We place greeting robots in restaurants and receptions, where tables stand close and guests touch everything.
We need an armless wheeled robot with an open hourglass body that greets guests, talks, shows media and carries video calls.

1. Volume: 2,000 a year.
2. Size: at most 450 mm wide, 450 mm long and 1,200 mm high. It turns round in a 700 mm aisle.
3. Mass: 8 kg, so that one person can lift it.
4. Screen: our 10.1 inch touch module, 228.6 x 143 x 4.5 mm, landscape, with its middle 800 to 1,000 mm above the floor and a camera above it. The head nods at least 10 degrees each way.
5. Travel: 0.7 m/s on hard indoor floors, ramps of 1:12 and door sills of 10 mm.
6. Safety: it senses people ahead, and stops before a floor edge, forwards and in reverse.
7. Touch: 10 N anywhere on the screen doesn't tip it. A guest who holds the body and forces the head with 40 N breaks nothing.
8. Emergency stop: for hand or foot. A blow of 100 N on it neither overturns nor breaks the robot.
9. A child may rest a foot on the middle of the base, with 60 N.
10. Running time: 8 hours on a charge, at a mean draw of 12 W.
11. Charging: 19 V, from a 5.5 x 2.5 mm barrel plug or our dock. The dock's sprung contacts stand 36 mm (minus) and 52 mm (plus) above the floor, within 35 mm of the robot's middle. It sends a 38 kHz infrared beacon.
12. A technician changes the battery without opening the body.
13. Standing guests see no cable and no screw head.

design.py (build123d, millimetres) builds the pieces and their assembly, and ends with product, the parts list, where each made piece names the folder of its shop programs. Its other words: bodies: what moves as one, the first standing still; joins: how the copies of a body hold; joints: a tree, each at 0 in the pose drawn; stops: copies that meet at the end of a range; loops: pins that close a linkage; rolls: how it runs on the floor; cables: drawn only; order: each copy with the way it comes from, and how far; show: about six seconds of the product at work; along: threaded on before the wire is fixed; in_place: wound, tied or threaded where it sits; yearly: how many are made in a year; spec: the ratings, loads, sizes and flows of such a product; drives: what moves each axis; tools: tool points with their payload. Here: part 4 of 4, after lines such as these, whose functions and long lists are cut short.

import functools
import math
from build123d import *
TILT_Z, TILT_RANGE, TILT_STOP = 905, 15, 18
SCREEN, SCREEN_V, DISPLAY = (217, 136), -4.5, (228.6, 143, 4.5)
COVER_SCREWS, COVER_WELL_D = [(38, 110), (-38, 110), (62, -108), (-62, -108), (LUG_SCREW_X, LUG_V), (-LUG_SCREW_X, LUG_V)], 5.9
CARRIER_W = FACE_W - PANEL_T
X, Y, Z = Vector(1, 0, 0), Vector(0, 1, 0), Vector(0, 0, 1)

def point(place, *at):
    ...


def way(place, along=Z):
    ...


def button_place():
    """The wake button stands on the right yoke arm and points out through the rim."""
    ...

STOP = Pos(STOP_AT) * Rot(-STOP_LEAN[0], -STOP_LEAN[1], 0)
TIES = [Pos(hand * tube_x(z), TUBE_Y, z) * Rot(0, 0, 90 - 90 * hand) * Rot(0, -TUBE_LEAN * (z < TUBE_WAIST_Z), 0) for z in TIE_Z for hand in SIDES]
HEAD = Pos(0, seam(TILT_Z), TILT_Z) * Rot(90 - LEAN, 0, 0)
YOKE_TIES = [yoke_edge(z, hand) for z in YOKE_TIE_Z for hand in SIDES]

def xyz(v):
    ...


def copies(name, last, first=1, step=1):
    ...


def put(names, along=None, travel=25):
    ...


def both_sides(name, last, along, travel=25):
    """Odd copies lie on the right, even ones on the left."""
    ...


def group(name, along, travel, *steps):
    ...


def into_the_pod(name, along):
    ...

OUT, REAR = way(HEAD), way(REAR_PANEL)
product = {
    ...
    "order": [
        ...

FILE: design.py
        *group("head", -Y, 60,
               put("Head plate-1"), put(copies("Head standoff", 8) + copies("Servo stud", 2), OUT), *both_sides("Pivot bush", 2, X),
               *group("right yoke", X, 110, put("Right yoke arm-1"), put("Pivot pin-1", -X), put(copies("Yoke nut", 4, 1, 2), -X), put(["Wake switch-1", "Wake button-1"], way(button_place()))),
               *group("left yoke", -X, 110, put("Left yoke arm-1"), put("Pivot pin-2", X), put(copies("Yoke nut", 4, 2, 2), X)),
               put("Tilt lever-1", -X, 15), put("Thrust washer-1", X, 15), *both_sides("Pivot washer", 2, -X, 15), *both_sides("Pivot nut", 2, -X, 15),
               *group("servo", -OUT, 25, put("Servo bracket-1"), put(["Servo case-1", "Servo output-1"], X, 35), put(copies("Servo screw", 4), X), put(copies("Ear nut", 4), -X, 35), put("Servo saver-1", X), put("Saver screw-1", X)),
               put(copies("Servo nut", 2), -OUT, 35), put(copies("Link washer", 2), X), put("Tilt link-1", -OUT), put(copies("Link screw", 2), X, 18), put("Link nut-1", -X, 10),
               *group("computer", -OUT, 25, put("Computer-1"), put("Thermal pad-1", OUT)), put("Head board-1", -OUT), put(copies("Head board screw", 8), -OUT), put("Display bed-1", OUT), put("Display-1", OUT),
               *group("carrier", OUT, 30, put("Display carrier-1"), put(copies("Carrier insert", 4), -OUT),
                      *group("camera", OUT, 25, put("Camera housing-1"), put("Camera window-1", OUT), put(["Camera-1", *copies("Microphone", 2)], -OUT), put(copies("Camera screw", 2), -OUT)),
                      put(copies("Housing screw", 2), -OUT)),
               put(copies("Carrier screw", 4), -OUT), put("Face panel-1", OUT)),
        *both_sides("Yoke pin", 4, X), *both_sides("Yoke screw", 4, X),
        {"put": copies("Cable tie", len(TIES)) + copies("Yoke tie", len(YOKE_TIES)) + copies("Pin tie", 2) + copies("Plate tie", 2), "in_place": "tied"},
        *group("cover", -OUT, 40, put("Head cover-1"), put(copies("Speaker", 2) + copies("Antenna", 2), OUT, 45)),
        put(copies("Cover screw", len(COVER_SCREWS)), -OUT, 50), put(copies("Cover cap", len(COVER_SCREWS)), -OUT),
        *group("front shell", -Y, 190, put("Front frame-1"), put(copies("Nose insert", 2), Y, 160), put("Trim strip-1", -Y, 90), put(copies("Sonar sleeve", 2), -Y, 45), put(copies("Sonar", 2), -Y, 50)),
        put(copies("Nose screw", 2), Y, 340),  # by a long driver from the rear, beside the board and above the chassis
        *group("rear shell", Y, 220, put("Rear frame-1"), put(["Power switch-1", "Power rocker-1"], Y, 30),
               put(["Stop body-1", "Stop head-1"], way(STOP)), into_the_pod("Stop nut-1", 14), into_the_pod("Stop contacts-1", 7)),
        put(copies("Tail washer", 2), Y), put(copies("Strut screw", 4) + copies("Rim screw", 6) + copies("Tail screw", 2), Y, 50), put(copies("Frame cap", 10), Y),
    ],
    "show": [
        {"move": {"roll": 400}, "seconds": 2},
        {"move": {"tilt": -TILT_RANGE}, "seconds": 1},
        {"move": {"tilt": TILT_RANGE}, "seconds": 1.2},
        {"move": {"tilt": 0}, "seconds": 0.8},
        {"move": {"roll": 0}, "seconds": 1.5},
    ],
    "spec": {
        "size": [399, 382, 1051],
        "grams": 8000,
        "volts": 11.1, "watts": 12, "run_hours": 8,
        "loads": [{"on": "Display-1", "newtons": 10, "way": xyz(-OUT), "at": xyz(point(HEAD, 0, SCREEN_V, CARRIER_W))},
                  {"on": "Stop body-1", "newtons": 100, "way": xyz(-way(STOP)), "at": xyz(point(STOP, 0, 0, 5))}],  # a blow on the stop button, at the end of its travel
    },
}
